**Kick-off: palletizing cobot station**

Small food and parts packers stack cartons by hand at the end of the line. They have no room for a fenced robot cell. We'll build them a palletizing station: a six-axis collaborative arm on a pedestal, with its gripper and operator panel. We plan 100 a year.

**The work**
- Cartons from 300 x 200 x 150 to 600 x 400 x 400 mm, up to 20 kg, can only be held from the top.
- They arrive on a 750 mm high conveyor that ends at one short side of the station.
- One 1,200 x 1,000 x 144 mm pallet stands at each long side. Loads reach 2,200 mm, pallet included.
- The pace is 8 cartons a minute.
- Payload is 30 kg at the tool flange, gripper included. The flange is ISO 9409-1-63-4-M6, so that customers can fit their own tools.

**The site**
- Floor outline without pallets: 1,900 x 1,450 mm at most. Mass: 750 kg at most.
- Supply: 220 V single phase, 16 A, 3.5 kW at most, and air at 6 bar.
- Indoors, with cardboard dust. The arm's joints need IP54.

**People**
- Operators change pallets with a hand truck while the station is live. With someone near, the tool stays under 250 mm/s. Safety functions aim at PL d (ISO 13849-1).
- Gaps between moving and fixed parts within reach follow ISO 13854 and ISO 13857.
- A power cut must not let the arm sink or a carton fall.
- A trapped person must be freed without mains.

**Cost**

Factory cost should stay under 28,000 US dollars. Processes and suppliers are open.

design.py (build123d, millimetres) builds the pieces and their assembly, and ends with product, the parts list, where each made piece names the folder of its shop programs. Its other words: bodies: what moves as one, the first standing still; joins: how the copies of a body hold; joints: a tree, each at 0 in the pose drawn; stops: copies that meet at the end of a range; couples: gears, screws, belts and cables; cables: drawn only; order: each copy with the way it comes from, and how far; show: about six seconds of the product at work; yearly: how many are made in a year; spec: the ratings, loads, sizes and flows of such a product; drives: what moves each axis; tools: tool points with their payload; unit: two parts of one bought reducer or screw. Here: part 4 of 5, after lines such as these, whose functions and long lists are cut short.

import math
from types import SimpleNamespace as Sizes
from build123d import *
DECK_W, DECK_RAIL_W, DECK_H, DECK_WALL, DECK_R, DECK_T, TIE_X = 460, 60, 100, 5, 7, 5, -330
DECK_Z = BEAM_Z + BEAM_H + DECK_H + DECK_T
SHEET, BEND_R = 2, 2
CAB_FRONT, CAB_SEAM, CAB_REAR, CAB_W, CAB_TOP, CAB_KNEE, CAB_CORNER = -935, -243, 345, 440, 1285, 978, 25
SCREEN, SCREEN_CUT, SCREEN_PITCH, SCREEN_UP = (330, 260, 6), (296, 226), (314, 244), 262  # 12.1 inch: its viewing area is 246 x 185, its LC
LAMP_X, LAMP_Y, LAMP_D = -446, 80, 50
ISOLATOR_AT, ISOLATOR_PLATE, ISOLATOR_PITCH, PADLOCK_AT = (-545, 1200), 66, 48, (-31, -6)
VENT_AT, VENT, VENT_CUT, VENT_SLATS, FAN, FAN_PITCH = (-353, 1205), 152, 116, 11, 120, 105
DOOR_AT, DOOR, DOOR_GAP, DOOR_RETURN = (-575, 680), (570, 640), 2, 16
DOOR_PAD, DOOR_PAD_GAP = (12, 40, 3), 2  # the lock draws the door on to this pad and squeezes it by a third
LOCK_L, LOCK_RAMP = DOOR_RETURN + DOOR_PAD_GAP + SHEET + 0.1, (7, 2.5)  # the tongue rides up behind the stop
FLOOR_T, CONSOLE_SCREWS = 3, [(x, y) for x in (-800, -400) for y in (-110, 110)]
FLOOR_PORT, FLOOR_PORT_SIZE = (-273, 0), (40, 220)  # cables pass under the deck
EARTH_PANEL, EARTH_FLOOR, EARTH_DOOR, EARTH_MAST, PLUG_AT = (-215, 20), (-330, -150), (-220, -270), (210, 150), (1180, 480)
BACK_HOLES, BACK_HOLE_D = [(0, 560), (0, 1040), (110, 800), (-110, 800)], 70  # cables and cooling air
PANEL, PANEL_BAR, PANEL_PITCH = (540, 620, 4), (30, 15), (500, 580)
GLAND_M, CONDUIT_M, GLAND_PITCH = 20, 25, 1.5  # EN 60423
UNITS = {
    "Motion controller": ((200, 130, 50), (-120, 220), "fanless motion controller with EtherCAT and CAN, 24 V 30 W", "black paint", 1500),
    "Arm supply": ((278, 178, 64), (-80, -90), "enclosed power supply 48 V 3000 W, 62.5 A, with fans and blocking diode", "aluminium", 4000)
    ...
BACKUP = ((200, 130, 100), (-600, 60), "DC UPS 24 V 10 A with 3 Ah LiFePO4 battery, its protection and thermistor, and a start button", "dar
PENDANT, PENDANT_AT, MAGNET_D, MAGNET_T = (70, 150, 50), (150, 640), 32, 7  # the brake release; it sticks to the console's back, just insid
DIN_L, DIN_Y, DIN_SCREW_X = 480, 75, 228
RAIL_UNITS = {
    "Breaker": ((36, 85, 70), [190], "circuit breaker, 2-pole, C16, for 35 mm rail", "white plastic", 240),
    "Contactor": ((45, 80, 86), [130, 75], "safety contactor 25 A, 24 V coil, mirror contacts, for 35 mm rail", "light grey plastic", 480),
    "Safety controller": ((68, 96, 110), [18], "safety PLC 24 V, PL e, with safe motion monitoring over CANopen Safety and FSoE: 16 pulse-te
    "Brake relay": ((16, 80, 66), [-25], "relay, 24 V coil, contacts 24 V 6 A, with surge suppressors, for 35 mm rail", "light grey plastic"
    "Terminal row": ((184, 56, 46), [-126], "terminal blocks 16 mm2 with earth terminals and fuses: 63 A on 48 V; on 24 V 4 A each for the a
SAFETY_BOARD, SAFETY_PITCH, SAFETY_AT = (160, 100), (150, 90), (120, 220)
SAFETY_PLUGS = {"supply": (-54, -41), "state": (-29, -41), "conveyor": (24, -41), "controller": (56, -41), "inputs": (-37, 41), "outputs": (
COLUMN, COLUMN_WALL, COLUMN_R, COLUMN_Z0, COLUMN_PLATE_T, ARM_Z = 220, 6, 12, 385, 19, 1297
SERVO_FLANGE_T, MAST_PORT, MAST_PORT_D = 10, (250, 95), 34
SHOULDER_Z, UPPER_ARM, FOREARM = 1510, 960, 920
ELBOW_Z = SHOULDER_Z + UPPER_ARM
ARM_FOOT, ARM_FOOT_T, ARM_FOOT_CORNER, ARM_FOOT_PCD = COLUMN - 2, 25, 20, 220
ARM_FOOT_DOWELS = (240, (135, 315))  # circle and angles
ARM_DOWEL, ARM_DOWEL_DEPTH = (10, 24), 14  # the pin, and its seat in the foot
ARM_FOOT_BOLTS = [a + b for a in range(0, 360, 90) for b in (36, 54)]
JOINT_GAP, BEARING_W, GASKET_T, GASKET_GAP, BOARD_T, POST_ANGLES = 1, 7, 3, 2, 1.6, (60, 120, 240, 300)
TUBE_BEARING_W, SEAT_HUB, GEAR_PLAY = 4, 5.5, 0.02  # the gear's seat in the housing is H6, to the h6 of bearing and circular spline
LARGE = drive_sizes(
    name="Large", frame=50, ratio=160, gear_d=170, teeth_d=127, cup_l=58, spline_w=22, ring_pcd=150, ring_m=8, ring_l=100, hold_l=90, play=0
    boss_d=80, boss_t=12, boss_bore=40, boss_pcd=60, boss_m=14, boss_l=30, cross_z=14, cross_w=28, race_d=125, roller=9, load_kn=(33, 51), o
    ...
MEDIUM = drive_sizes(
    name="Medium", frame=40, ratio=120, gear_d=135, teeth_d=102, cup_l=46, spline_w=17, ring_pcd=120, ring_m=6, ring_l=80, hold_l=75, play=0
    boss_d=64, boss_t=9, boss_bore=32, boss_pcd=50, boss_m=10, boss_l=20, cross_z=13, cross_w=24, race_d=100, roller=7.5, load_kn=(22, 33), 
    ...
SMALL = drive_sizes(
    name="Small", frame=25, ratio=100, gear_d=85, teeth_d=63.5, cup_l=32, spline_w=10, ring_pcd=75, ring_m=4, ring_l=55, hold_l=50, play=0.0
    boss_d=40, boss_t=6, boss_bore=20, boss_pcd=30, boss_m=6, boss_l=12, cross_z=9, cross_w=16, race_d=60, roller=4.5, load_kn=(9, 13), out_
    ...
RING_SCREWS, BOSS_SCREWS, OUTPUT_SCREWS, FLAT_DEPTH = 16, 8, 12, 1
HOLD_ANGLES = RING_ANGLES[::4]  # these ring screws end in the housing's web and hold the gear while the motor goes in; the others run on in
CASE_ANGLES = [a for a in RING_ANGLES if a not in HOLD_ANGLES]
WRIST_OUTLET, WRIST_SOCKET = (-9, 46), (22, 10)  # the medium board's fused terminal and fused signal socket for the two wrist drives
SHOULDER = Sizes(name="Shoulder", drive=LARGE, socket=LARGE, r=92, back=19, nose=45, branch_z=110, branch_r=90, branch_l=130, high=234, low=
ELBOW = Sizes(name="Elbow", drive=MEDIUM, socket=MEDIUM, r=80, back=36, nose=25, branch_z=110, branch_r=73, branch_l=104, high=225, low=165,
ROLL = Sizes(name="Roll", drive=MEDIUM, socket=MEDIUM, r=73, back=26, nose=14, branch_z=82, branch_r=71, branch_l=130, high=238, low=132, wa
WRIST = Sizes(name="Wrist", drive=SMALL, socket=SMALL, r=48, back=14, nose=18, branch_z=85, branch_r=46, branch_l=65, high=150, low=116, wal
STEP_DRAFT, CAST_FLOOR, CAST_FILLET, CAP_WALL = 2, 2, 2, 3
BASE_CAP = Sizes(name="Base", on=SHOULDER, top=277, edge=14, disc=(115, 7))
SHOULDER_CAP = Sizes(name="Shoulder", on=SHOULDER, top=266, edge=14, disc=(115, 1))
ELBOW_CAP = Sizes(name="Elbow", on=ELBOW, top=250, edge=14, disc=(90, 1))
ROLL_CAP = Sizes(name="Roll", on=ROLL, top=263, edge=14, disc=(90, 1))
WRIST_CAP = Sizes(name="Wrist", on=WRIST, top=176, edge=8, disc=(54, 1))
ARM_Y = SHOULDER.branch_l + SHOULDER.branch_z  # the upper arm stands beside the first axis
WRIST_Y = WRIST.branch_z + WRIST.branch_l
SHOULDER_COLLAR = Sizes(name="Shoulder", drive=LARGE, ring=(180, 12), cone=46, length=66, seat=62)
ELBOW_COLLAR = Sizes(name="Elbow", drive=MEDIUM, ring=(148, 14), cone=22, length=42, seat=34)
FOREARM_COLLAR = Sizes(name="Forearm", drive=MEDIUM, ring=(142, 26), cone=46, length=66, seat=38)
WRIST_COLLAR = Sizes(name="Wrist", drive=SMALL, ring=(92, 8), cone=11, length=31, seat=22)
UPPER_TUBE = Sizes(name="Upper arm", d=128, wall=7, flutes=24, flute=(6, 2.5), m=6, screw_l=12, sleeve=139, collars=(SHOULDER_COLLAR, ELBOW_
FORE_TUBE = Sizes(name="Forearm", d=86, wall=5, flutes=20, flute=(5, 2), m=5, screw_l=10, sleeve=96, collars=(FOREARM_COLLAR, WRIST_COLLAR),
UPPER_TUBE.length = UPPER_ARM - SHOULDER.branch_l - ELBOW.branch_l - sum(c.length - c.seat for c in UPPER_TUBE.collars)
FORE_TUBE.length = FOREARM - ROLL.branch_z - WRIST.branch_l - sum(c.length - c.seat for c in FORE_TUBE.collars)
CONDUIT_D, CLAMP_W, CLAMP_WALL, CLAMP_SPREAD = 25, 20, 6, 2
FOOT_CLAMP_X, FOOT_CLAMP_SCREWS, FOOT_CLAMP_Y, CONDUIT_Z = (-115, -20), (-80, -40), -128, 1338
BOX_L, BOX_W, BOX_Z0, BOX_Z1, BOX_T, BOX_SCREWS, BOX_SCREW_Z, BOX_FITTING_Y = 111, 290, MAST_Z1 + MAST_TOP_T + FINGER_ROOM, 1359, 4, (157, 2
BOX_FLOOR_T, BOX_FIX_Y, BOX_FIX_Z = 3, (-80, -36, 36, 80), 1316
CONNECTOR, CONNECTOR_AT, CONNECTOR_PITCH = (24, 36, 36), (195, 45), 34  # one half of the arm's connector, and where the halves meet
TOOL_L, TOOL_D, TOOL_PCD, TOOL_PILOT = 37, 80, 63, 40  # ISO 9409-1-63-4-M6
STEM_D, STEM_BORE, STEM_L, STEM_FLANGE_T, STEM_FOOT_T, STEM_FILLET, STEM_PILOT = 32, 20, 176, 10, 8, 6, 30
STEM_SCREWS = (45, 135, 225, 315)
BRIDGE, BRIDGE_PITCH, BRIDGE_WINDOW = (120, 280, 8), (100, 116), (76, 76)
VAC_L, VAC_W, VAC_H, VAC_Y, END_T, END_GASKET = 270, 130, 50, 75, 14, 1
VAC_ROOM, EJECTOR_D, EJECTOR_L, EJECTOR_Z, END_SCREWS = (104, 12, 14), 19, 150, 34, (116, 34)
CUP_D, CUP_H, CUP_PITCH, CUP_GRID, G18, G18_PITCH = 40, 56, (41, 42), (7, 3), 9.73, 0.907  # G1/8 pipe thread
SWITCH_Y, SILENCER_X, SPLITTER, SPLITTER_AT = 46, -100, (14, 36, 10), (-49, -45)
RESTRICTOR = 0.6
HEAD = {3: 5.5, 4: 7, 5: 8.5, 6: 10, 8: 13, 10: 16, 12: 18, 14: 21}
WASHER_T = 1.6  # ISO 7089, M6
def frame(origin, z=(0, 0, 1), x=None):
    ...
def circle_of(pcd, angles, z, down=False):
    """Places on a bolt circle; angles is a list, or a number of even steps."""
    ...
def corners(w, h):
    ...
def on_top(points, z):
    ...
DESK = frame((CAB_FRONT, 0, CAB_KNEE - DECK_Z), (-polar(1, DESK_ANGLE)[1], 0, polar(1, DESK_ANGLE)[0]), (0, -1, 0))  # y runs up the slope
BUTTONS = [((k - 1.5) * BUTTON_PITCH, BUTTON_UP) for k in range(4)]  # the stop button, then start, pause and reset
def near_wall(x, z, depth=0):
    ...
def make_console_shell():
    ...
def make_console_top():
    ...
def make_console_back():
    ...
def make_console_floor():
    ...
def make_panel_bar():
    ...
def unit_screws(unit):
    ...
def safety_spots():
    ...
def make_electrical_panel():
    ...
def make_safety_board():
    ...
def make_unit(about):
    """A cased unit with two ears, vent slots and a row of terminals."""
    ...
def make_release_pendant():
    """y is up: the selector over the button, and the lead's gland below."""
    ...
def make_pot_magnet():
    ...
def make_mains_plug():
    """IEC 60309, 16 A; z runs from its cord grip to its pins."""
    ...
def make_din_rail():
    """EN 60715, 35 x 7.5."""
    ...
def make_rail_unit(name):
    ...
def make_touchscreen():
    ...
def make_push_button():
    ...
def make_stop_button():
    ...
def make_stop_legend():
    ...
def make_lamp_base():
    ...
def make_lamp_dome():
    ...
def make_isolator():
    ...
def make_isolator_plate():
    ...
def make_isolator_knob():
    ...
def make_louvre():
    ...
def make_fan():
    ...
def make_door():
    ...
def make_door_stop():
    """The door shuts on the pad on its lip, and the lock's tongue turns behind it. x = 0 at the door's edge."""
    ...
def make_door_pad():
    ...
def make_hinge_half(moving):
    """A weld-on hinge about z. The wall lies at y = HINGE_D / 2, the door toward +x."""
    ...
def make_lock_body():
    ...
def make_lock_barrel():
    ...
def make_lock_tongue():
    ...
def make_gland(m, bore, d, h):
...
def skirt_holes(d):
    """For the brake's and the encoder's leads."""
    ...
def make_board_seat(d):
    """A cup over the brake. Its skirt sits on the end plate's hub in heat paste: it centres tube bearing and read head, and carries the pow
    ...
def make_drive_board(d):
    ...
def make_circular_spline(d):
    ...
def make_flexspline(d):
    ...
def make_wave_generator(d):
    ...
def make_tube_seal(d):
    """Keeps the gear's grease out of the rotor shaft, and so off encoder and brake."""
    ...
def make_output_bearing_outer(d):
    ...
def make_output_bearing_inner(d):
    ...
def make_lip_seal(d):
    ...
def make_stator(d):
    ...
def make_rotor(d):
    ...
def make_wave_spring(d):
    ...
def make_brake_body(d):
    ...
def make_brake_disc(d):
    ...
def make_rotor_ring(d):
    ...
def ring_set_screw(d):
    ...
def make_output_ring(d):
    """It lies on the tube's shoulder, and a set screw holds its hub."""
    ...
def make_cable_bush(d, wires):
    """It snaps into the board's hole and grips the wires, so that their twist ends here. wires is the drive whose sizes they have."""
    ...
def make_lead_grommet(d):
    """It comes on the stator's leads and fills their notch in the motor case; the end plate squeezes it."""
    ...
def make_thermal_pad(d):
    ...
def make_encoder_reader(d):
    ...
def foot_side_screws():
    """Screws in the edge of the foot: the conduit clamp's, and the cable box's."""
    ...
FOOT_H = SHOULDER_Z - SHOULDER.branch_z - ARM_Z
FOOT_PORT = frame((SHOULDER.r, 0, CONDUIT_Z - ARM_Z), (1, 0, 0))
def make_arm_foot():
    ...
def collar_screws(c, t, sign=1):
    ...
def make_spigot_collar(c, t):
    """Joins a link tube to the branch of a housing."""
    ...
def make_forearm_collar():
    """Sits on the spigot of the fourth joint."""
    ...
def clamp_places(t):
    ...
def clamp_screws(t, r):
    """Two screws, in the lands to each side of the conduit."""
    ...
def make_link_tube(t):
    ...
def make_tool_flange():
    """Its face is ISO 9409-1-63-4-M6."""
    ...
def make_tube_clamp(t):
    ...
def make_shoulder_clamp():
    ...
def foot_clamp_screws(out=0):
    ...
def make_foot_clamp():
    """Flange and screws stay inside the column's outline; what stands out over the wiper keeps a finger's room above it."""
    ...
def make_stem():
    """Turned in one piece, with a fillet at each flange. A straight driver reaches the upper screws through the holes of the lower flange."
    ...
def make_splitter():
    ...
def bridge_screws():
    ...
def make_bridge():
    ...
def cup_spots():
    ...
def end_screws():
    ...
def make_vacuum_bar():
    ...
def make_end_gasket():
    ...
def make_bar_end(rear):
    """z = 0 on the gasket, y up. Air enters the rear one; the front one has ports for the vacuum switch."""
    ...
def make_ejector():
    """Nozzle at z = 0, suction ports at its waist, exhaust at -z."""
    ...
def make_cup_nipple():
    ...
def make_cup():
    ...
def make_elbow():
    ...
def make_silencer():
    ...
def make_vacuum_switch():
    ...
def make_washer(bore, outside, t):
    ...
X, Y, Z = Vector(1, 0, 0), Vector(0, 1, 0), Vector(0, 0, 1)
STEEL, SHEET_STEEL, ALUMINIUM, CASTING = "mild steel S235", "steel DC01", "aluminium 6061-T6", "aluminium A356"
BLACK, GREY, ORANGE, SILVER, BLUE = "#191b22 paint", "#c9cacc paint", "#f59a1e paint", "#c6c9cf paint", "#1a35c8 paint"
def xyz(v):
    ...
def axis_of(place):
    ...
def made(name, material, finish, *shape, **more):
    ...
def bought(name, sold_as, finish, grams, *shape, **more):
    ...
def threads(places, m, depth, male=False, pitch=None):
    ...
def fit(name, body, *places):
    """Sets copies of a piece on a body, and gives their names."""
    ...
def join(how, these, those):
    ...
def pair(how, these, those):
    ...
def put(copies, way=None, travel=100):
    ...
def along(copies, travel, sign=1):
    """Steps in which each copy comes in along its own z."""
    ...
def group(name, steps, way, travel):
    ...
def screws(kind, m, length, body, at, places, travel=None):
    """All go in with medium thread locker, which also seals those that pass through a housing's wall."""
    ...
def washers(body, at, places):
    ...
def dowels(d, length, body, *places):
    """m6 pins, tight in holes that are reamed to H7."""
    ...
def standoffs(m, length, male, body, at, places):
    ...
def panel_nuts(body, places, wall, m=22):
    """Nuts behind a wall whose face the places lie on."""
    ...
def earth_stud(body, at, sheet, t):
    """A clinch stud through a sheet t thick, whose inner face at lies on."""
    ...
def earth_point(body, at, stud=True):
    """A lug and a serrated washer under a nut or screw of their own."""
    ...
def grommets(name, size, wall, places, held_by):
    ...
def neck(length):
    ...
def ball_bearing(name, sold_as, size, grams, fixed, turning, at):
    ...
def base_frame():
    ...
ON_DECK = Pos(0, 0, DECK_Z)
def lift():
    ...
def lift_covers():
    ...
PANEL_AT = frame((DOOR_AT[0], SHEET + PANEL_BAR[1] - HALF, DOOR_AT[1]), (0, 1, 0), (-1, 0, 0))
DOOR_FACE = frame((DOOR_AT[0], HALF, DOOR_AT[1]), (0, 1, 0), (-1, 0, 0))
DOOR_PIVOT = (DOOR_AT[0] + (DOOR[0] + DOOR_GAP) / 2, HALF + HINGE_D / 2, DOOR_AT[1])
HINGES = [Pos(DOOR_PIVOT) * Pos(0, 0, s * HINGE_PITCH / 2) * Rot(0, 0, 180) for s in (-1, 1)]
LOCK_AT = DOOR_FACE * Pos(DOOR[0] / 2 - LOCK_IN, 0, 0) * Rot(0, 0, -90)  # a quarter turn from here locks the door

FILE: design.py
DOOR_EARTH = DOOR_FACE * Pos(*EARTH_DOOR, -SHEET) * Rot(180, 0, -90)
ON_FLOOR, ON_BACK = ON_DECK * Pos(0, 0, FLOOR_T), frame((CAB_SEAM - SHEET - MAGNET_T, *PENDANT_AT), (-1, 0, 0), (0, -1, 0))
HINGE = "weld-on lift-off hinge 12 x 80 with stop"


def by_door(steps, shift):
    """The same steps, for pieces that come in through the door's opening and are then moved by shift."""
    return [{"put": s["put"], "path": [xyz(Vector(s["from"]) * s["travel"]), xyz(-Vector(shift)), [0, CAB_W + 100, 0]]} for s in steps]


def electrical_panel():
    at = PANEL_AT * Pos(0, 0, PANEL[2])
    panel = fit(made("Electrical panel", STEEL, "zinc steel", make_electrical_panel), "frame", PANEL_AT)
    steps = put(panel) + earth_stud("frame", at * Pos(EARTH_PANEL), panel, PANEL[2])
    for name, unit in UNITS.items():
        steps += along(fit(bought(name, *unit[2:], make_unit, unit), "frame", at * Pos(unit[1])), 50) + screws("ISO4762", 4, 6, "frame", at, on_top(unit_screws(unit), 2))
    rail = fit(bought("Mounting rail", "top-hat rail EN 60715, 35 x 7.5 x 480", "zinc steel", 160, make_din_rail), "frame", at * Pos(0, DIN_Y))
    steps += along(rail, 50) + screws("ISO7380", 4, 6, "frame", at, [Pos(s * DIN_SCREW_X, DIN_Y, 1) for s in (-1, 1)])
    units = [copy for name, (_, xs, *about) in RAIL_UNITS.items() for copy in fit(bought(name, *about, make_rail_unit, name), "frame", *[at * Pos(x, DIN_Y) for x in xs])]
    join("snap", units, rail)
    steps += along(units, 40) + standoffs(3, SMALL.pillar, 5, "frame", at, on_top(safety_spots(), 0))
    steps += along(fit(made("Safety board", "FR4", "green plastic", make_safety_board), "frame", at * Pos(*SAFETY_AT, SMALL.pillar)), 50)
    return steps + screws("ISO4762", 3, 6, "frame", at, on_top(safety_spots(), SMALL.pillar + BOARD_T)) + earth_point("frame", at * Pos(EARTH_PANEL))

def controls():
    desk, wall = ON_DECK * DESK, ON_DECK * near_wall(*ISOLATOR_AT)
    holes = [frame((x, y, 0), (0, 0, -1)) for x, y in corners(*SCREEN_PITCH)]
    name = bought("Touchscreen", "12.1 inch touch panel PC, 24 V 25 W, IP65 front", "#15171c plastic", 3600, make_touchscreen, threads=threads(holes, 4, 5))
    steps = along(fit(name, "frame", desk * Pos(0, SCREEN_UP)), 60) + by_door(screws("ISO4762", 4, 6, "frame", desk * Pos(0, SCREEN_UP, -SHEET), holes), (0, 0, 350))
    stop, *buttons = [desk * Pos(p) for p in BUTTONS]
    steps += along(fit(bought("Stop legend", "yellow backing disc for a 22 mm emergency stop", "#f2d21b plastic", 4, make_stop_legend), "frame", stop), 30)
    name = bought("Stop button", "emergency stop, 22 mm, 40 mm mushroom, two NC contacts 24 V 3 A", "#c41c1c plastic", 70, make_stop_button, threads=neck(16))
    steps += along(fit(name, "frame", stop * Pos(0, 0, 1)), 70)
    steps += along(fit(bought("Push button", "metal push button, 22 mm, NO contact 24 V", "stainless steel", 35, make_push_button, threads=neck(16)), "frame", *buttons), 60)
    lamps, sold_as = [Pos(LAMP_X, s * LAMP_Y, CAB_TOP) for s in (-1, 1)], "three-colour dome lamp 50 mm, 24 V 2 W"
    steps += put(fit(bought("Lamp base", sold_as, "black plastic", 45, make_lamp_base, threads=neck(16)), "frame", *lamps) + fit(bought("Lamp dome", sold_as, "#e4e6ea plastic", 20, make_lamp_dome), "frame", *lamps), Z, 40)
    steps += by_door(panel_nuts("frame", [stop, *buttons, *lamps], SHEET), (-80, 0, 350))
    sold_as, spots = "rotary mains switch, 2-pole, 250 V 32 A, lockable", corners(ISOLATOR_PITCH, ISOLATOR_PITCH)
    switch = bought("Isolator", sold_as, "dark grey plastic", 190, make_isolator, threads=threads(on_top(spots, -SHEET), 4, 12))
    steps += by_door(along(fit(switch, "frame", wall), 60, -1), (0, 0, 350))
    steps += along(fit(bought("Isolator plate", sold_as, "#f2d21b plastic", 25, make_isolator_plate), "frame", wall), 40) + screws("ISO7380", 4, 16, "frame", wall, on_top(spots, 6))
    steps += along(fit(bought("Isolator knob", sold_as, "#c41c1c plastic", 25, make_isolator_knob), "frame", wall), 40)
    wall, holes = ON_DECK * near_wall(*VENT_AT), [frame((x, y, 0), (0, 0, -1)) for x, y in corners(FAN_PITCH, FAN_PITCH)]
    steps += along(fit(bought("Louvre", "filter louvre 152 x 152 for a 120 mm fan", "white plastic", 140, make_louvre, threads=threads(holes, 4, 8.6)), "frame", wall), 30)
    fan = fit(bought("Fan", "fan 120 x 25, 24 V 4 W", "black plastic", 150, make_fan), "frame", wall * Pos(0, 0, -SHEET - 25))
    return steps + by_door(along(fan, 40, -1) + screws("ISO4762", 4, 35, "frame", wall * Pos(0, 0, -SHEET - 25), holes), (80, 0, 350))


def console():
    shell = fit(made("Console shell", SHEET_STEEL, GREY, make_console_shell), "frame", ON_DECK)
    top = fit(made("Console top", SHEET_STEEL, GREY, make_console_top), "frame", ON_DECK)
    floor = fit(made("Console floor", STEEL, GREY, make_console_floor), "frame", ON_DECK)
    back = fit(made("Console back", SHEET_STEEL, GREY, make_console_back), "frame", frame((CAB_SEAM - SHEET, 0, DECK_Z), (1, 0, 0)))
    bars = fit(made("Panel bar", STEEL, GREY, make_panel_bar), "frame", *[PANEL_AT * Pos(s * PANEL_PITCH[0] / 2, 0) for s in (-1, 1)])
    stop = fit(made("Door stop", SHEET_STEEL, GREY, make_door_stop), "frame", DOOR_FACE * Pos(DOOR[0] / 2, 0))
    pins = fit(bought("Hinge pin half", HINGE, GREY, 55, make_hinge_half, False, material=STEEL), "frame", *HINGES)
    join("weld", shell, top + floor + back + bars + stop + pins)
    join("weld", back, top + floor)
    earth = Pos(*EARTH_FLOOR, DECK_Z + FLOOR_T) * Rot(0, 0, 90)
    steps = put(shell) + put(floor, -Z, 30) + put(bars, Y, 100) + put(stop, -Y, 50) + put(pins, Y, 30) + put(back, X, 30) + put(top, Z, 350) + earth_stud("frame", earth, floor, FLOOR_T)
    pad = fit(bought("Door pad", "self-adhesive EPDM foam pad 12 x 40 x 3", "black rubber", 1, make_door_pad, material="foam"), "frame", DOOR_FACE * Pos(DOOR[0] / 2 - 3, 0, -DOOR_RETURN - DOOR_PAD_GAP))
    join("glue", pad, stop)
    steps += [{"put": pad, "path": [[0, 2, 0], [15, 0, 0], [0, 60, 0]]}]
    steps += grommets("Wall grommet", (BACK_HOLE_D, BACK_HOLE_D), SHEET, [frame((CAB_SEAM, *hole), (1, 0, 0)) for hole in BACK_HOLES[:2]], back) + controls()
    steps = group("console", steps + by_door(earth_point("frame", earth), (0, 0, -200)), Z, 100)
    steps += by_door(screws("ISO4762", 5, 8, "frame", ON_DECK, on_top(CONSOLE_SCREWS, FLOOR_T)), (0, 0, -200))
    steps += by_door(grommets("Floor grommet", FLOOR_PORT_SIZE, FLOOR_T + DECK_T, [Pos(*FLOOR_PORT, DECK_Z + FLOOR_T)], ["Deck plate-1"]), (250, 0, -200))
    steps += group("electrical panel", electrical_panel(), Y, 450) + screws("ISO4762", 6, 12, "frame", PANEL_AT, on_top(corners(*PANEL_PITCH), PANEL[2]))
    backup = fit(bought("Backup supply", *BACKUP[2:], make_unit, BACKUP), "frame", ON_FLOOR * Pos(BACKUP[1]))
    steps += by_door(along(backup, 20) + screws("ISO4762", 4, 10, "frame", ON_FLOOR, on_top(unit_screws(BACKUP), 2)), (0, 0, -200))
    sold_as = "pendant station with six-way selector and hold-to-run button (one NO and two NC contacts, 24 V 3 A), on a 4 m coiled lead"
    pendant = fit(bought("Release pendant", sold_as, "#f2d21b plastic", 480, make_release_pendant, threads=threads(under([(0, 0)], 0), 4, 10)), "frame", ON_BACK)
    magnet = fit(bought("Pot magnet", "ferrite pot magnet 32 x 7 with M4 stud, 80 N", "zinc steel", 30, make_pot_magnet, threads=threads([Pos(0, 0, 8)], 4, 8, True)), "frame", ON_BACK)
    join("magnet", magnet, back)
    aside, fitted = group("brake release", put(pendant) + along(magnet, 20, -1), -X, 20)
    return steps + [aside] + by_door([fitted], (100, 0, 0))


def door():
    leaf = fit(made("Door", SHEET_STEEL, GREY, make_door), "door", DOOR_FACE)
    eyes = fit(bought("Hinge eye half", HINGE, GREY, 45, make_hinge_half, True, material=STEEL), "door", *HINGES)
    join("weld", leaf, eyes)
    sold_as, end = "quarter-turn cabinet lock, 22 mm, with lockable wing knob and ramped tongue", frame((0, 0, -LOCK_L - 3), (0, 0, -1))
    lock = fit(bought("Lock body", sold_as, "chrome", 30, make_lock_body, threads=neck(18)), "door", LOCK_AT)
    lock += fit(bought("Lock barrel", sold_as, "chrome", 20, make_lock_barrel, threads=threads([end], 5, 11)), "door lock", LOCK_AT)
    steps = put(leaf) + put(eyes, Y, 30) + put(lock, Y, 40) + panel_nuts("door", [LOCK_AT], SHEET)
    steps += put(fit(bought("Lock tongue", sold_as, "zinc steel", 22, make_lock_tongue), "door lock", LOCK_AT), -Y, 30) + screws("ISO4762", 5, 10, "door lock", LOCK_AT, [end])
    return steps + earth_stud("door", DOOR_EARTH, leaf, SHEET) + earth_point("door", DOOR_EARTH)


# ================================================================ the arm
def axis(name, h, cap, at, out, housed, output, speed, about):
    """A joint: its housing's place and body, its output's place and body."""
    return Sizes(name=name, h=h, cap=cap, at=at, out=out, housed=housed, output=output, rotor=f"{name} rotor", speed=speed, about=about)


FOOT_SOCKET = Pos(0, 0, ARM_Z + FOOT_H)
AT_1 = FOOT_SOCKET * Rot(0, 0, 90)
AT_2 = AT_1 * branch(SHOULDER)
AT_3 = frame((0, ARM_Y - ELBOW.branch_z, ELBOW_Z), (0, 1, 0), (0, 0, -1))
AT_4 = frame((ROLL.branch_z, 0, ELBOW_Z), (-1, 0, 0), (0, 1, 0))
AT_5 = frame((FOREARM, WRIST.branch_z, ELBOW_Z), (0, -1, 0), (-1, 0, 0))
AT_6 = frame((FOREARM, WRIST_Y, ELBOW_Z - WRIST.branch_z), (0, 0, 1), (0, -1, 0))
AXES = [axis("base", SHOULDER, BASE_CAP, AT_1, FOOT_SOCKET, "shoulder", "column", 120, Z),
        axis("shoulder", SHOULDER, SHOULDER_CAP, AT_2, AT_2, "upper arm", "shoulder", 120, Y),
        axis("elbow", ELBOW, ELBOW_CAP, AT_3, AT_4 * branch(ROLL), "upper arm", "elbow", 150, Y),
        axis("forearm roll", ROLL, ROLL_CAP, AT_4, AT_4, "elbow", "forearm", 180, X),
        axis("wrist pitch", WRIST, WRIST_CAP, AT_5, AT_6 * branch(WRIST), "forearm", "wrist", 180, Y),
        axis("tool turn", WRIST, WRIST_CAP, AT_6, AT_6, "wrist", "tool", 180, Z)]
LINKS = ["column", "shoulder", "upper arm", "elbow", "forearm", "wrist", "tool"]
UPPER_TUBE.at = AT_2 * branch(SHOULDER) * Pos(0, 0, SHOULDER_COLLAR.length - SHOULDER_COLLAR.seat)
FORE_TUBE.at = frame((ROLL.branch_z + FOREARM_COLLAR.length - FOREARM_COLLAR.seat, 0, ELBOW_Z), (1, 0, 0))


def spigot_dowel(d, body, at, spigot):
    pin = dowels(d.dowel, d.dowel_l, body, at * Pos(d.dowel_r, 0, 1.5 * d.dowel - d.spigot_l - d.dowel_l))
    join("press", pin, spigot)
    return along(pin, 30, -1)


def radial_screws(d, r, body, at):
    return screws("ISO10642", d.radial_m, d.radial_l, body, at, socket_screws(d, r))


def gear_set(d):
    return f"strain wave gear, high-torque cup type with hollow hub, size {d.frame}, {d.ratio}:1, {d.average} N m average, {d.peak} N m peak"


def ring_screws(j, angles, length):
    d = j.h.drive
    return screws("ISO4762", d.ring_m, length, j.housed, j.at, circle_of(d.ring_pcd, angles, d.cross_z + d.ring_m + 1, True))


def joint_motor(j):
    """With the wave generator on its shaft, and no brake yet, so that it can be turned."""
    d, at, up, n = j.h.drive, j.at, axis_of(j.at), j.h.drive.name
    motor = f"frameless servo motor {d.stator_d} x {d.stack}, 48 V, {d.torque} N m up to {d.rpm[0]} rpm, {d.rpm[1]} rpm at light load, {d.amps} A peak"
    case = fit(made(f"{n} motor case", ALUMINIUM, "aluminium", make_motor_case, d), j.housed, at)
    join("press", case, j.housing)
    j.stator = fit(bought(f"{n} stator", motor, "copper", d.grams["stator"], make_stator, d), j.housed, at)
    j.shaft = fit(made(f"{n} rotor shaft", "steel C45", "steel", make_rotor_shaft, d), j.rotor, at)
    j.magnets = fit(bought(f"{n} rotor", motor, "nickel", d.grams["rotor"], make_rotor, d), j.rotor, at)
    pair("glue", case + j.shaft, j.stator + j.magnets)
    inner = put(j.shaft) + put(j.magnets, up, 110)
    for z, way in ((d.front_z, -up), (d.rear_z, up)):
        bore, outside, number = d.bearing
        outer, race = ball_bearing(f"{n} rotor bearing", f"ball bearing {number}-2RS C3, {bore} x {outside} x {BEARING_W}", (bore, outside, BEARING_W), d.grams["ring"], j.housed, j.rotor, at * Pos(0, 0, z))
        join("press", race, j.shaft)
        if z == d.front_z:  # retaining compound locates this bearing against the gear's thrust; the rear one floats on the wave spring
            join("glue", outer, case)
        inner += put(outer + race, way, 50)
    grommet = fit(bought(f"{n} lead grommet", f"slit cable entry block, {d.window[0]} wide, holes {len(d.phase_y)} x {d.phase} mm", "black rubber", d.window[0] // 9, make_lead_grommet, d, material="silicone"), j.housed, at)
    join("glue", grommet, case)  # bedded in silicone sealant
    steps = put(case) + put(j.stator, up, 80) + put(grommet, up, 30) + group(f"{j.name} rotor", inner, up, 120)
    spring = bought(f"{n} wave spring", f"wave spring washer for a {d.bearing[1]} mm bearing seat, 2.5 mm free", "steel", 3, make_wave_spring, d, material="spring steel")
    steps += put(fit(spring, j.housed, at * Pos(0, 0, d.rear_z + BEARING_W)), up, 50) + put(fit(made(f"{n} end plate", ALUMINIUM, "aluminium", make_end_plate, d), j.housed, at), up, 50)
    steps += standoffs(d.small_m, d.post_l, 2 * d.small_m + 2, j.housed, at, post_spots(d, d.case_top + 3))
    j.cam = fit(bought(f"{n} wave generator", gear_set(d), "steel", d.grams["cam"], make_wave_generator, d), j.rotor, at)
    join("glue", j.cam, j.shaft)
    sold_as = f"shaft seal {d.tube[0]} x {d.tube_seal[0]} x {d.tube_seal[1]}, FKM"
    seal = fit(bought(f"{n} tube seal", sold_as, "black rubber", d.tube_seal[0] // 9, make_tube_seal, d, material="rubber FKM"), j.rotor, at)
    join("press", seal, j.cam)
    return steps + put(j.cam, -up, 40) + put(seal, -up, 20)


def joint_brake(j):
    d, at, up, n = j.h.drive, j.at, axis_of(j.at), j.h.drive.name
    brake, seat = f"spring-applied brake {d.brake_d} mm, 24 V 10 W, {d.brake_nm} N m", at * Pos(0, 0, d.brake_z)
    steps = put(fit(bought(f"{n} brake", brake, "blackened steel", d.grams["brake"], make_brake_body, d), j.housed, seat)
                + fit(bought(f"{n} brake disc", brake, "steel", d.grams["disc"], make_brake_disc, d), j.rotor, seat), up, 50)
    steps += screws("ISO4762", d.small_m, d.brake_l + 8, j.housed, seat, circle_of(d.brake_pcd, 3, d.brake_l))
    ring = fit(bought(f"{n} rotor ring", f"magnetic encoder ring {d.encoder_d - 4} mm, motor side", "dark grey plastic", d.encoder_d // 3, make_rotor_ring, d), j.rotor, at * Pos(0, 0, d.ring_z))
    join("press", ring, j.shaft)  # a puller takes it off, to free the brake
    return steps + put(ring, up, 30)


def joint_gear(j):
    """Built on the bench, output down: the circular spline is slipped over the flexspline while that is still round, with the teeth in view."""
    d, at, out, up, n = j.h.drive, j.at, j.out, axis_of(j.at), j.h.drive.name
    bearing = f"crossed roller output bearing {d.boss_bore} x {d.gear_d} x {d.cross_w}, bolted, h6, rollers {d.roller} mm, C {d.load_kn[0]} kN, C0 {d.load_kn[1]} kN"
    tapped = threads(circle_of(d.out_pcd, OUTPUT_SCREWS, d.cross_z, True), d.out_m, 2 * d.out_m) + threads(circle_of(d.boss_pcd, BOSS_SCREWS, d.cup_z - 2), d.boss_m, 1.5 * d.boss_m)
    steps = put(fit(bought(f"{n} output bearing outer", bearing, "steel", d.grams["outer"], make_output_bearing_outer, d), j.housed, at)
                + fit(bought(f"{n} output bearing inner", bearing, "steel", d.grams["inner"], make_output_bearing_inner, d, threads=tapped), j.output, out))
    j.cup = fit(bought(f"{n} flexspline", gear_set(d), "steel", d.grams["cup"], make_flexspline, d), j.output, out)
    steps += put(j.cup, up, 30) + screws("ISO4762", d.boss_m, d.boss_l, j.output, out, circle_of(d.boss_pcd, BOSS_SCREWS, d.cup_z + d.boss_t - 2))
    case = fit(made(f"{n} gear case", ALUMINIUM, "aluminium", make_gear_case, d), j.housed, at)
    pins = dowels(d.dowel, d.dowel_l, j.housed, at * ring_dowel(d, d.cup_z - d.dowel + d.dowel_l, True), at * ring_dowel(d, d.spline_z + d.dowel - d.dowel_l))
    join("press", pins, case)
    steps += group(f"{j.name} gear case", put(case) + along(pins, 20), up, d.cup_l + 20)
    return steps + put(fit(bought(f"{n} circular spline", gear_set(d), "steel", d.grams["spline"], make_circular_spline, d), j.housed, at), up, d.spline_w + 20)


def joint_output(j):
    d, at, out, up, n = j.h.drive, j.at, j.out, axis_of(j.at), j.h.drive.name
    seal = fit(bought(f"{n} seal", f"shaft seal {d.land} x {d.gear_d} x {d.seal_w}, NBR", "black rubber", d.grams["seal"], make_lip_seal, d, material="rubber NBR"), j.housed, at)
    join("press", seal, j.housing)
    flange = fit(made(f"{n} output flange", ALUMINIUM, "aluminium", make_output_flange, d), j.output, out)
    j.tube = fit(made(f"{n} cable tube", "steel C45", "steel", make_cable_tube, d), j.output, out)
    join("press", j.tube, flange)
    liner = fit(made(f"{n} cable liner", "PA12", "white plastic", make_cable_liner, d), j.output, out)
    join("glue", liner, j.tube)
    inner = put(flange) + put(j.tube, up, 40) + put(liner, -up, d.seat_z + 20) + spigot_dowel(d, j.output, out, flange)
    return put(seal, -up, 30) + group(f"{j.name} output", inner, -up, d.seat_z + 20) + screws("ISO4762", d.out_m, d.out_l, j.output, out, circle_of(d.out_pcd, OUTPUT_SCREWS, 0, True))


def joint_electronics(j):
    d, at, up, n, m = j.h.drive, j.at, axis_of(j.at), j.h.drive.name, j.h.drive.small_m
    name = bought(f"{n} output ring", f"magnetic encoder ring {d.hub_bore} mm on a hub, output side", "dark grey plastic", d.hub_bore // 4, make_output_ring, d, threads=threads([ring_set_screw(d)], 3, 3))
    steps = put(fit(name, j.output, at * Pos(0, 0, d.ring_z)), up, 30) + screws("ISO4026", 3, 3, j.output, at * Pos(0, 0, d.ring_z), [ring_set_screw(d)])
    seat = at * Pos(0, 0, d.seat_z)
    reader = bought(f"{n} encoder", f"dual absolute magnetic encoder, read head {d.encoder_d} mm, 20 bit, 3.3 V", "black plastic", d.encoder_d // 3, make_encoder_reader, d, threads=threads(reader_spots(d, 0), 3, 5))
    plate = fit(made(f"{n} board seat", ALUMINIUM, "aluminium", make_board_seat, d), j.housed, seat)
    size = (d.tube[1], d.tube_bearing[0], TUBE_BEARING_W)
    outer, race = ball_bearing(f"{n} tube bearing", f"ball bearing {d.tube_bearing[1]}-2RS, {size[0]} x {size[1]} x {size[2]}", size, size[0] // 7, j.housed, j.output, seat)
    inner = put(plate) + put(outer + race, -up, 50) + put(fit(reader, j.housed, seat), -up, 50) + screws("ISO4762", 3, 2 * d.seat_t, j.housed, seat, reader_spots(d, d.seat_t))
    steps += group(f"{j.name} encoder", inner, up, 60) + screws("ISO4762", m, 2 * m + 2, j.housed, seat, post_spots(d, d.seat_t))
    steps += standoffs(m, d.spacer, m + 2, j.housed, seat, cap_spots(d, d.seat_t))
    sold_as = f"self-adhesive thermal gap pad {d.pad[1]} x {d.pad[2]} x {d.spacer + 0.5}, 6 W/m K"  # under the power stage's vias; from there to the housing it is about 1 K/W
    pad = fit(bought(f"{n} thermal pad", sold_as, "grey rubber", d.pad[1] * d.pad[2] // 50, make_thermal_pad, d, material="silicone"), j.housed, seat * Pos(d.pad[0], 0, d.seat_t))
    join("glue", pad, plate)
    steps += put(pad, up, 30)
    board = fit(made(f"{n} drive board", "FR4", "green plastic", make_drive_board, d), j.housed, at * Pos(0, 0, d.board_z))
    name, wires = ("Wrist feed bush", SMALL) if j.h is ROLL else (f"{n} cable bush", d)
    bush = fit(bought(name, f"split rubber bush for a {d.tube[1]} mm hole, for three wires to {wires.wire} mm", "black rubber", d.tube[1] // 6, make_cable_bush, d, wires, material="rubber"), j.housed, at * Pos(0, 0, d.board_z))
    join("snap", bush, board)
    steps += put(board, up, 40) + put(bush, up, 20)
    steps += standoffs(m, d.pillar, m + 2, j.housed, at, cap_spots(d, d.board_z + BOARD_T))
    steps += put(fit(made(f"{j.h.name} gasket", "foam", "black rubber", make_cap_gasket, j.h), j.housed, at * Location(seam(j.h))), up, 140)
    steps += put(fit(made(f"{j.cap.name} cap", "PA12", "#1c1e24 plastic", make_cap, j.cap), j.housed, at), up, 140)
    seal = bought(f"Sealing washer M{m}", f"bonded sealing washer M{m}, {HEAD[m]} x 1", "zinc steel", 0.1 * (m - 2), make_washer, m + 0.1, HEAD[m], 1)
    steps += along(fit(seal, j.housed, *[at * p for p in cap_spots(d, d.pillar_z + CAP_WALL - 1)]), 50)
    return steps + screws("ISO4762", m, 2 * m + 2, j.housed, at, cap_spots(d, d.pillar_z + CAP_WALL))


def joint(j):
    """The meshed gear is bolted into the housing first. The motor follows from behind, and its rotor is turned by the flat on its hub as the wave generator slips into the flexspline."""
    j.housing = fit(made(f"{j.h.name} housing", CASTING, SILVER, make_housing, j.h), j.housed, j.at)
    d, up = j.h.drive, axis_of(j.at)
    pin = dowels(d.dowel, d.case_pin_l, j.housed, j.at * ring_dowel(d, d.web_z - d.dowel))
    join("press", pin, j.housing)
    steps = put(j.housing) + put(pin, up, 180) + group(f"{j.name} gear", joint_gear(j), -up, d.web_z + 10) + ring_screws(j, HOLD_ANGLES, d.hold_l)
    steps += group(f"{j.name} motor", joint_motor(j), up, 200) + ring_screws(j, CASE_ANGLES, d.ring_l)
    return steps + joint_brake(j) + joint_output(j) + joint_electronics(j)


def link(t, body, ends):
    """A tube, glued and screwed into its two collars, with the conduit's clamps."""
    tube = fit(made(f"{t.name} tube", "aluminium 6063-T6", "#1b1d26 paint", make_link_tube, t), body, t.at)
    steps = put(tube)
    for c, at in ends:
        sign = -1 if c is FOREARM_COLLAR else 1
        shape = (make_forearm_collar,) if c is FOREARM_COLLAR else (make_spigot_collar, c, t)
        collar = fit(made(f"{c.name} collar", ALUMINIUM, "#1b1d26 paint", *shape), body, at)
        join("glue", collar, tube)
        steps += along(collar, c.seat + 20, -sign) + screws("ISO10642", t.m, t.screw_l, body, at, collar_screws(c, t, sign)) + (spigot_dowel(c.drive, body, at, collar) if sign > 0 else [])
    for at in clamp_places(t):
        clamp = fit(made(f"{t.name} clamp", "PA12", "#1c1e24 plastic", make_tube_clamp, t), body, t.at * at)
        steps += put(clamp, (t.at * at).x_axis.direction, 50) + screws("ISO7380", 5, 12, body, t.at * at, clamp_screws(t, t.d / 2 + CLAMP_WALL - 1))
    return steps


BOX_AT = Pos(ARM_FOOT / 2, 0, BOX_Z0)


def cable_box():
    box, floor = fit(made("Cable box", STEEL, BLACK, make_cable_box), "column", BOX_AT), fit(made("Box floor", STEEL, BLACK, make_box_floor), "column", BOX_AT)
    join("weld", box, floor)
    inner = put(box) + put(floor, -Z, 20)
    fitting = frame((ARM_FOOT / 2, BOX_FITTING_Y, CONDUIT_Z), (-1, 0, 0))
    name = bought("Conduit fitting", "fitting for 25 mm corrugated conduit, M25 x 1.5", "black plastic", 18, make_gland, CONDUIT_M, 20, 30, 32, threads=threads([Pos()], CONDUIT_M, 12, True))
    inner += along(fit(name, "column", fitting), 30) + panel_nuts("column", [fitting], BOX_T, CONDUIT_M)
    name = bought("Foot gland", "cable gland M20 x 1.5, long thread, with a split insert for three wires", "black plastic", 15, make_gland, GLAND_M, 14, 24, 27, threads=threads([Pos()], GLAND_M, 12, True, GLAND_PITCH))
    steps = along(fit(name, "column", Pos(0, 0, ARM_Z) * FOOT_PORT), 30) + group("cable box", inner, X, 60) + screws("ISO4762", 5, 12, "column", Pos(BOX_T, 0, ARM_Z), foot_side_screws()[1])
    sold_as, at = "keyed, latching plug and socket, two contacts of 110 A and six of 10 A", Pos(*CONNECTOR_AT, BOX_Z0 + BOX_FLOOR_T)
    steps += along(fit(bought("Arm socket", sold_as, "black plastic", 55, make_connector_half, False), "column", at), 60) + screws("ISO4762", 4, 6, "column", at, connector_screws(3), 60)
    steps += [{"put": fit(bought("Arm plug", sold_as, "black plastic", 50, make_connector_half, True), "column", at), "path": [[0, 16, 0], [0, 0, 60]]}]
    steps += put(fit(made("Box lid", SHEET_STEEL, BLACK, make_box_lid), "column", BOX_AT), Z, 70) + screws("ISO7380", 4, 6, "column", BOX_AT, box_screws(0))
    steps += put(fit(made("Foot clamp", "PA12", "#1c1e24 plastic", make_foot_clamp), "column", Pos()), -Y, 40)
    return steps + screws("ISO10642", 5, 16, "column", Pos(), foot_clamp_screws())

def arm():
    one, two, three, four, five, six = AXES
    pins = dowels(*ARM_DOWEL, "column", *circle_of(*ARM_FOOT_DOWELS, ARM_Z - ARM_DOWEL[1] / 2))
    join("press", pins, ["Arm plate-1"])
    steps = put(pins, Z, 30) + put(fit(made("Arm foot", CASTING, SILVER, make_arm_foot, threads=threads([FOOT_PORT], GLAND_M, 14, pitch=GLAND_PITCH)), "column", Pos(0, 0, ARM_Z)), Z, 50)
    steps += screws("ISO4762", 12, 45, "column", Pos(0, 0, ARM_Z), circle_of(ARM_FOOT_PCD, ARM_FOOT_BOLTS, ARM_FOOT_T))
    inner = joint(one) + group("shoulder joint", joint(two), Y, 60) + radial_screws(LARGE, SHOULDER.branch_r, "shoulder", two.out)
    inner += put(fit(made("Shoulder clamp", "PA12", "#1c1e24 plastic", make_shoulder_clamp), "upper arm", AT_2), -X, 40)
    for length, place in zip((12, 16), shoulder_clamp_screws(SHOULDER.r + CLAMP_WALL)):  # the housing falls away under the second
        inner += screws("ISO7380", 5, length, "upper arm", AT_2, [place])
    steps += group("base joints", inner, Z, 60) + radial_screws(LARGE, SHOULDER.r, "column", FOOT_SOCKET)
    ends = [(SHOULDER_COLLAR, AT_2 * branch(SHOULDER)), (ELBOW_COLLAR, AT_3 * branch(ELBOW))]
    steps += group("upper arm", link(UPPER_TUBE, "upper arm", ends), Z, 60) + radial_screws(LARGE, SHOULDER.branch_r, "upper arm", ends[0][1])
    steps += group("elbow joint", joint(three), Z, 60) + radial_screws(MEDIUM, ELBOW.branch_r, "upper arm", ends[1][1])
    steps += group("roll joint", joint(four), -Y, 60) + radial_screws(MEDIUM, ROLL.branch_r, "elbow", three.out)
    ends = [(FOREARM_COLLAR, AT_4), (WRIST_COLLAR, AT_5 * branch(WRIST))]
    steps += group("forearm", link(FORE_TUBE, "forearm", ends), X, 60) + radial_screws(MEDIUM, FOREARM_COLLAR.ring[0] / 2, "forearm", AT_4)
    steps += group("pitch joint", joint(five), X, 60) + radial_screws(SMALL, WRIST.branch_r, "forearm", ends[1][1])
    steps += group("tool joint", joint(six), Y, 60) + radial_screws(SMALL, WRIST.branch_r, "wrist", five.out)
    return steps + put(fit(made("Tool flange", ALUMINIUM, "aluminium", make_tool_flange), "tool", AT_6), -Z, 40) + radial_screws(SMALL, WRIST.branch_r, "tool", AT_6)


# ================================================================ the gripper
TOOL_FACE = AT_6 * Pos(0, 0, -TOOL_L)
BRIDGE_AT = Pos(TOOL_FACE.position) * Pos(0, 0, -STEM_L - BRIDGE[2])
VACUUM_AT = [BRIDGE_AT * Pos(0, s * VAC_Y, -VAC_H) for s in (-1, 1)]


def bar_end(at, s):
    return at * frame((s * VAC_L / 2, 0, 0), (s, 0, 0), (0, s, 0))


def end_port(at, s, x=0):
    return bar_end(at, s) * frame((x, VAC_H, END_GASKET + END_T / 2), (0, 1, 0), (0, 0, 1))


def vacuum_bar(at, side):
    pipe = lambda length, z=0: threads([Pos(0, 0, z)], G18, length, True)
    bar = fit(made("Vacuum bar", "aluminium 6063-T6", "aluminium", make_vacuum_bar), "tool", at)
    ejector = fit(bought("Ejector", "multi-stage vacuum ejector cartridge 19 mm with O-rings, 6 bar, 100 l/min", "black plastic", 30, make_ejector), "tool", bar_end(at, 1) * Pos(0, EJECTOR_Z))
    steps = put(bar) + put(ejector, X, EJECTOR_L + 10)
    for name, s in (("Rear end", 1), ("Front end", -1)):
        end = bar_end(at, s)
        steps += along(fit(made("End gasket", "rubber NBR", "black rubber", make_end_gasket), "tool", end), 30)
        steps += along(fit(made(name, ALUMINIUM, BLUE, make_bar_end, s > 0), "tool", end * Pos(0, 0, END_GASKET)), 30) + screws("ISO4762", 5, 20, "tool", end, on_top(end_screws(), END_GASKET + END_T - 5))
    steps += along(fit(bought("Air elbow", "push-in elbow G1/8 for 8 mm tube", "black plastic", 14, make_elbow, threads=pipe(7)), "tool", end_port(at, 1)), 30)
    switch = bought("Vacuum switch", "vacuum switch with display, M5, 24 V PNP", "dark grey plastic", 25, make_vacuum_switch, threads=threads([Pos()], 5, 6, True))
    steps += along(fit(switch, "tool", end_port(at, -1, -side * SWITCH_Y)), 30) + screws("ISO4026", 5, 6, "tool", end_port(at, -1, side * SWITCH_Y), [Pos()])
    steps += along(fit(bought("Silencer", "sintered silencer G1/8", "brass", 9, make_silencer, threads=pipe(6)), "tool", at * Pos(SILENCER_X, 0, VAC_H)), 30)
    spots, sold_as = [at * Pos(p) for p in cup_spots()], f"bellows vacuum cup 40 mm, 2.5 folds, with G1/8 nipple and {RESTRICTOR} mm flow restrictor"
    nipples = fit(bought("Cup nipple", sold_as, "aluminium", 6, make_cup_nipple, threads=pipe(7.5, 7.5)), "tool", *spots)
    return steps + put(nipples, -Z, 30) + put(fit(bought("Vacuum cup", sold_as, "#1436d8 rubber", 9, make_cup, material="silicone"), "tool", *spots), -Z, 30)


def gripper():
    foot_at = BRIDGE_AT * Pos(0, 0, BRIDGE[2])
    stem = fit(made("Stem", ALUMINIUM, "aluminium", make_stem), "tool", TOOL_FACE)
    pin = dowels(6, 14, "tool", TOOL_FACE * circle_of(TOOL_PCD, [90], -8)[0])
    join("press", pin, stem)
    steps = group("stem", put(stem) + put(pin, Z, 30), -Z, 30) + screws("ISO4762", 6, 20, "tool", TOOL_FACE, circle_of(TOOL_PCD, STEM_SCREWS, -STEM_FLANGE_T, True))
    inner = put(fit(made("Bridge", ALUMINIUM, "aluminium", make_bridge), "tool", BRIDGE_AT))
    for name, at, side in zip(("near bar", "far bar"), VACUUM_AT, (-1, 1)):
        inner += group(name, vacuum_bar(at, side), -Z, 60)
    inner += screws("ISO4762", 6, 16, "tool", BRIDGE_AT, on_top(bridge_screws(), BRIDGE[2]))
    at = foot_at * Pos(SPLITTER_AT)
    inner += along(fit(bought("Lead splitter", "Y splitter for two M8 sensor leads, 24 V", "black plastic", 12, make_splitter), "tool", at), 30) + screws("ISO4762", 4, 16, "tool", at, [Pos(0, 0, SPLITTER[2])])
    spots = circle_of(TOOL_PCD, STEM_SCREWS, STEM_FOOT_T)
    return steps + group("gripper", inner, -Z, 60) + washers("tool", foot_at, spots) + screws("ISO4762", 6, 16, "tool", foot_at * Pos(0, 0, WASHER_T), spots)


ORDER = base_frame() + lift() + console() + lift_covers() + arm() + cable_box() + gripper()
ORDER += put(fit(bought("Mains plug", "mains plug IEC 60309, 2P+E, 250 V 16 A", "#2456b8 plastic", 120, make_mains_plug), "frame", frame((*PLUG_AT, 26), (0, 1, 0))), Z, 60)
ORDER += [{"group": "door", "steps": door()}, {"put": ["@door"], "turn": {"at": xyz(DOOR_PIVOT), "axis": [0, 0, -1], "angle": 90}, "from": [0, 0, 1], "travel": 30}]


# ================================================================ cables and hoses
EARTH, CORES = "#8fbf20 rubber", {"plus": "red rubber", "minus": "black rubber", "signal": "grey rubber"}


def way(body, at, *points):
    return [(body, (at * Pos(p)).position) for p in points]


def fixed(*points):
    return way("frame", Pos(), *points)


def laid(d, points, finish="black rubber"):
    """A cable in straight runs, with bends of three diameters at its corners; a point may bring its own radius."""
    ways = [b[1] - a[1] for a, b in zip(points, points[1:])]
    wanted = [0, *[(p[2] if len(p) > 2 else 3.2 * d) * math.tan(math.radians(a.get_angle(b)) / 2) for p, a, b in zip(points[1:], ways, ways[1:])], 0]
    share = [min(1, 0.98 * run.length / max(a + b, 0.1)) for run, a, b in zip(ways, wanted, wanted[1:])]
    through = [[points[0][0], xyz(points[0][1]), xyz(ways[0].normalized())]]
    for k, ((body, corner, *_), before, after) in enumerate(zip(points[1:], ways, ways[1:])):
        back = wanted[k + 1] * min(share[k:k + 2])
        ends = [(corner - before.normalized() * back, before), (corner + after.normalized() * back, after)] if back > 0.5 else [(corner, after)]
        through += [[body, xyz(p), xyz(v.normalized())] for p, v in ends]
    return {"d": d, "finish": finish, "through": through + [[points[-1][0], xyz(points[-1][1]), xyz(ways[-1].normalized())]]}


def hung(d, points, finish="black rubber"):
    """A hose that hangs in free curves; a point may bring its own direction."""
    last = len(points) - 1
    chord = lambda k: points[min(k + 1, last)][1] - points[max(k - 1, 0)][1]
    return {"d": d, "finish": finish, "through": [[p[0], xyz(p[1]), xyz((p[2] if len(p) > 2 else chord(k)).normalized())] for k, p in enumerate(points)]}


def gauge(d, core):
    return d.signal if core == "signal" else d.wire


def from_board(j, core, socket, to):
    """Up from a screw terminal by a 45 degree lug, or straight up from a signal socket, and over to the place where the wire goes down."""
    d = j.h.drive
    top, start = d.board_z + BOARD_T, Vector(d.plugs[socket if core == "signal" else core])
    if core == "signal":
        to_wrist = j.h is ROLL and socket == "tube"
        start, low = Vector(WRIST_SOCKET) if to_wrist else start, top + (7 if d is SMALL or to_wrist else 10)
        rise, high = 0, low + 3.2 * (SMALL if to_wrist else d).signal
    else:
        low, high = top + (5 if d is SMALL else 8), top + 2 + 3.2 * d.wire
        rise = high - low
        if j.h is ROLL and (core, socket) == ("plus", "tube"):
            start = Vector(WRIST_OUTLET)
    return way(j.housed, j.at, start + Z * low, start + (Vector(to) - start).normalized() * rise + Z * high, (*to, high))


def by_tube(j, core):
    """Through the board's bush and down the lined cable tube, where the bus twists, to the output."""
    lane = j.h.drive.lanes[core]
    return from_board(j, core, "tube", lane) + way(j.output, j.at, (*lane, -10))


def by_branch(j, core):
    """Through the notch in the board's rim, down beside the motor, and out through the branch."""
    h, d = j.h, j.h.drive
    y, turn = {"plus": 1, "minus": -1, "signal": 0}[core] * (d.wire + d.signal) / 2, h.branch_l - 3 * d.wire - 3
    return from_board(j, core, "branch", (d.bus_x, y)) + way(j.housed, j.at, (d.bus_x, y, h.branch_z + 1.2 * (turn - d.bus_x)), (turn, y, h.branch_z))


def joint_leads(j):
    d, leads = j.h.drive, []
    top, lug = d.board_z + BOARD_T, 0 if d is SMALL else 22
    for y in d.phase_y:
        out, high, winding = d.plug_x - lug - 3.3 * d.phase, top + (5 if d is SMALL else 10), -math.sqrt((d.stator_d / 2 - 2.5) ** 2 - (y / 2) ** 2)
        leads.append(laid(d.phase, way(j.housed, j.at, (winding, y / 2, d.lead_z), (out, y / 2, d.lead_z), (out, y, high), (d.plug_x, y, high)), "orange rubber"))
    for name, r, hole in zip(("brake", "encoder"), (d.brake_d / 2, d.encoder_d / 2), skirt_holes(d)):
        (x, y), heading, z = d.plugs[name], axis_of(hole), d.seat_z + hole.position.Z
        out = x - 10
        leads.append(laid(3, way(j.housed, j.at, heading * r + Z * (z + 2 * (name == "encoder")), (out, heading.Y * out / heading.X, z), (out, y, top + 3), (x, y, top + 3)), "grey rubber"))
    return leads


def arm_bus():
    """Two power wires and a signal cable from board to board. Incoming and outgoing lugs share one screw, so that the current for the next joints passes no board; only the wrist's plus wire starts from a fused terminal of its own on the roll joint's board."""
    one, two, three, four, five, six = AXES
    hops = [(by_branch, by_tube), (by_branch, by_branch), (by_tube, by_branch), (by_tube, by_branch), (by_tube, by_branch)]
    cables = [laid(gauge(b.h.drive, core), out(a, core) + into(b, core)[::-1], finish) for a, b, (out, into) in zip(AXES, AXES[1:], hops) for core, finish in CORES.items()]
    start = from_board(six, "signal", "tube", (0, 0))[:2]
    return cables + [laid(SMALL.signal, start, CORES["signal"])]


def terminal(name, x=0, side=1, k=0):
    """A terminal on the electrical panel, in the panel's frame."""
    if name in UNITS:
        (w, h, d), (u, v) = UNITS[name][:2]
        return Vector(u + x, v + h / 2 - 12, PANEL[2] + d + 10)
    if name in RAIL_UNITS:
        (w, h, d), xs = RAIL_UNITS[name][:2]
        return Vector(xs[k] + 9 - w // 2 + 14 * x, DIN_Y + side * 0.38 * h, PANEL[2] + 0.7 * d)
    return Vector(SAFETY_AT) + Vector(SAFETY_PLUGS[name]) + Vector(x, 0, PANEL[2] + SMALL.pillar + BOARD_T + 10)


def from_panel(t, level):
    return way("frame", PANEL_AT, t, (t.X, t.Y, level))


def panel_links():
    t = terminal
    mains = [(t("Breaker", 0, -1), t("Mains filter", -10), 125), (t("Mains filter", 10), t("Contactor", 1, 1), 145), (t("Contactor", 1, -1), t("Contactor", 1, 1, 1), 125),
             (t("Contactor", 0, -1, 1), t("Arm supply", 30), 125), (t("Contactor", 2, -1, 1), t("Lift drive", 12), 205), (t("Breaker", 1, -1), t("Control supply", 30), 225)]
    plus = [(t("Arm supply", -10), t("Terminal row", 8, -1), 115), (t("Terminal row", 9, -1), t("Braking shunt", 10), 215)]
    minus = [(t("Arm supply", -30), t("Terminal row", 4, -1), 125), (t("Terminal row", 10, -1), t("Braking shunt", -10), 240)]
    control = [(t("Terminal row", 2), t("Motion controller", -32), 90), (t("Terminal row", 12), t("supply"), 135),
               (t("Terminal row", 4), t("Motion controller", -16), 100), (t("Motion controller", 0), t("Lift drive", -12), 195), (t("Motion controller", 16), t("controller"), 110),
               (t("Terminal row", 3), t("Lift drive", -20), 215), (t("Lift drive", 20), t("Brake relay", 0, -1), 185)]
    safety = [(t("Terminal row", 10), t("Safety controller", 0), 125), (t("Safety controller", 3), t("Contactor", 0, 1, 1), 130), (t("Safety controller", 2), t("Contactor", 0, 1), 150),  # supply, coils
              (t("Contactor", 2, 1), t("Contactor", 2, 1, 1), 110), (t("Contactor", 2, -1), t("Safety controller", 3, -1), 165),  # the mirror contacts, in series
              (t("Safety controller", 2, -1), t("Lift drive", -4), 230), (t("Safety controller", 0, -1), t("Terminal row", 11, -1), 140),  # safe torque off; gate and brake lines
              (t("Terminal row", 11), t("Brake relay", 0), 100), (t("Safety controller", 1), t("state"), 170),
              (t("Terminal row", 7), t("Safety controller", 1, -1), 180), (t("Lift drive", 4), t("Safety controller", 1, -1), 210)]  # the arm's CAN and the lift's FSoE: position, speed and torque
    kinds = ((8, "black rubber", mains), (LARGE.wire, CORES["plus"], plus), (LARGE.wire, CORES["minus"], minus), (5, "blue rubber", control), (4, "yellow rubber", safety))
    return [laid(d, from_panel(a, level) + from_panel(b, level)[::-1], finish) for d, finish, links in kinds for a, b, level in links]


def release_leads():
    """The 24 V passes the backup supply on its way to the terminal row."""
    (_, h, d), (x, y) = BACKUP[:2]
    ends = ((terminal("Control supply", -30), 15), (terminal("Terminal row", 2, -1), -15))
    leads = [laid(5, from_panel(t, 110) + way("frame", ON_FLOOR, (x + at, y + h / 2 - 12, d + 60), (x + at, y + h / 2 - 12, d + 10)), "blue rubber") for t, at in ends]
    tail = way("frame", ON_BACK, *[(0, -PENDANT[1] / 2 - down, PENDANT[2] / 2) for down in (70, 20)])
    return leads + [laid(6, from_panel(t, 260) + tail, "yellow rubber") for t in (terminal("Terminal row", 12, -1), terminal("Safety controller", 0, -1))]


def to_fitting(t, level, end, back, d=4):
    """From a terminal to the back of something in the console's walls."""
    start = from_panel(t, level)
    return laid(d, start + way("frame", end, (0, 0, -back - 40), (0, 0, -back)), "grey rubber")


def under_deck(t, level, lane, z):
    """From a terminal down through the console's floor."""
    return from_panel(t, level) + fixed((FLOOR_PORT[0], lane, DECK_Z + 150), (FLOOR_PORT[0], lane, z))


def to_mast(t, level, side, x, y, top):
    """From a terminal under the deck, and up through one of the mast foot's two ports, x and y off its middle."""
    lane, z = side * (MAST_PORT[1] + y), DECK_Z - 60 - x
    return under_deck(t, level, lane, z) + fixed((MAST_PORT[0] + x, lane, z), (MAST_PORT[0] + x, lane, DECK_Z + top))
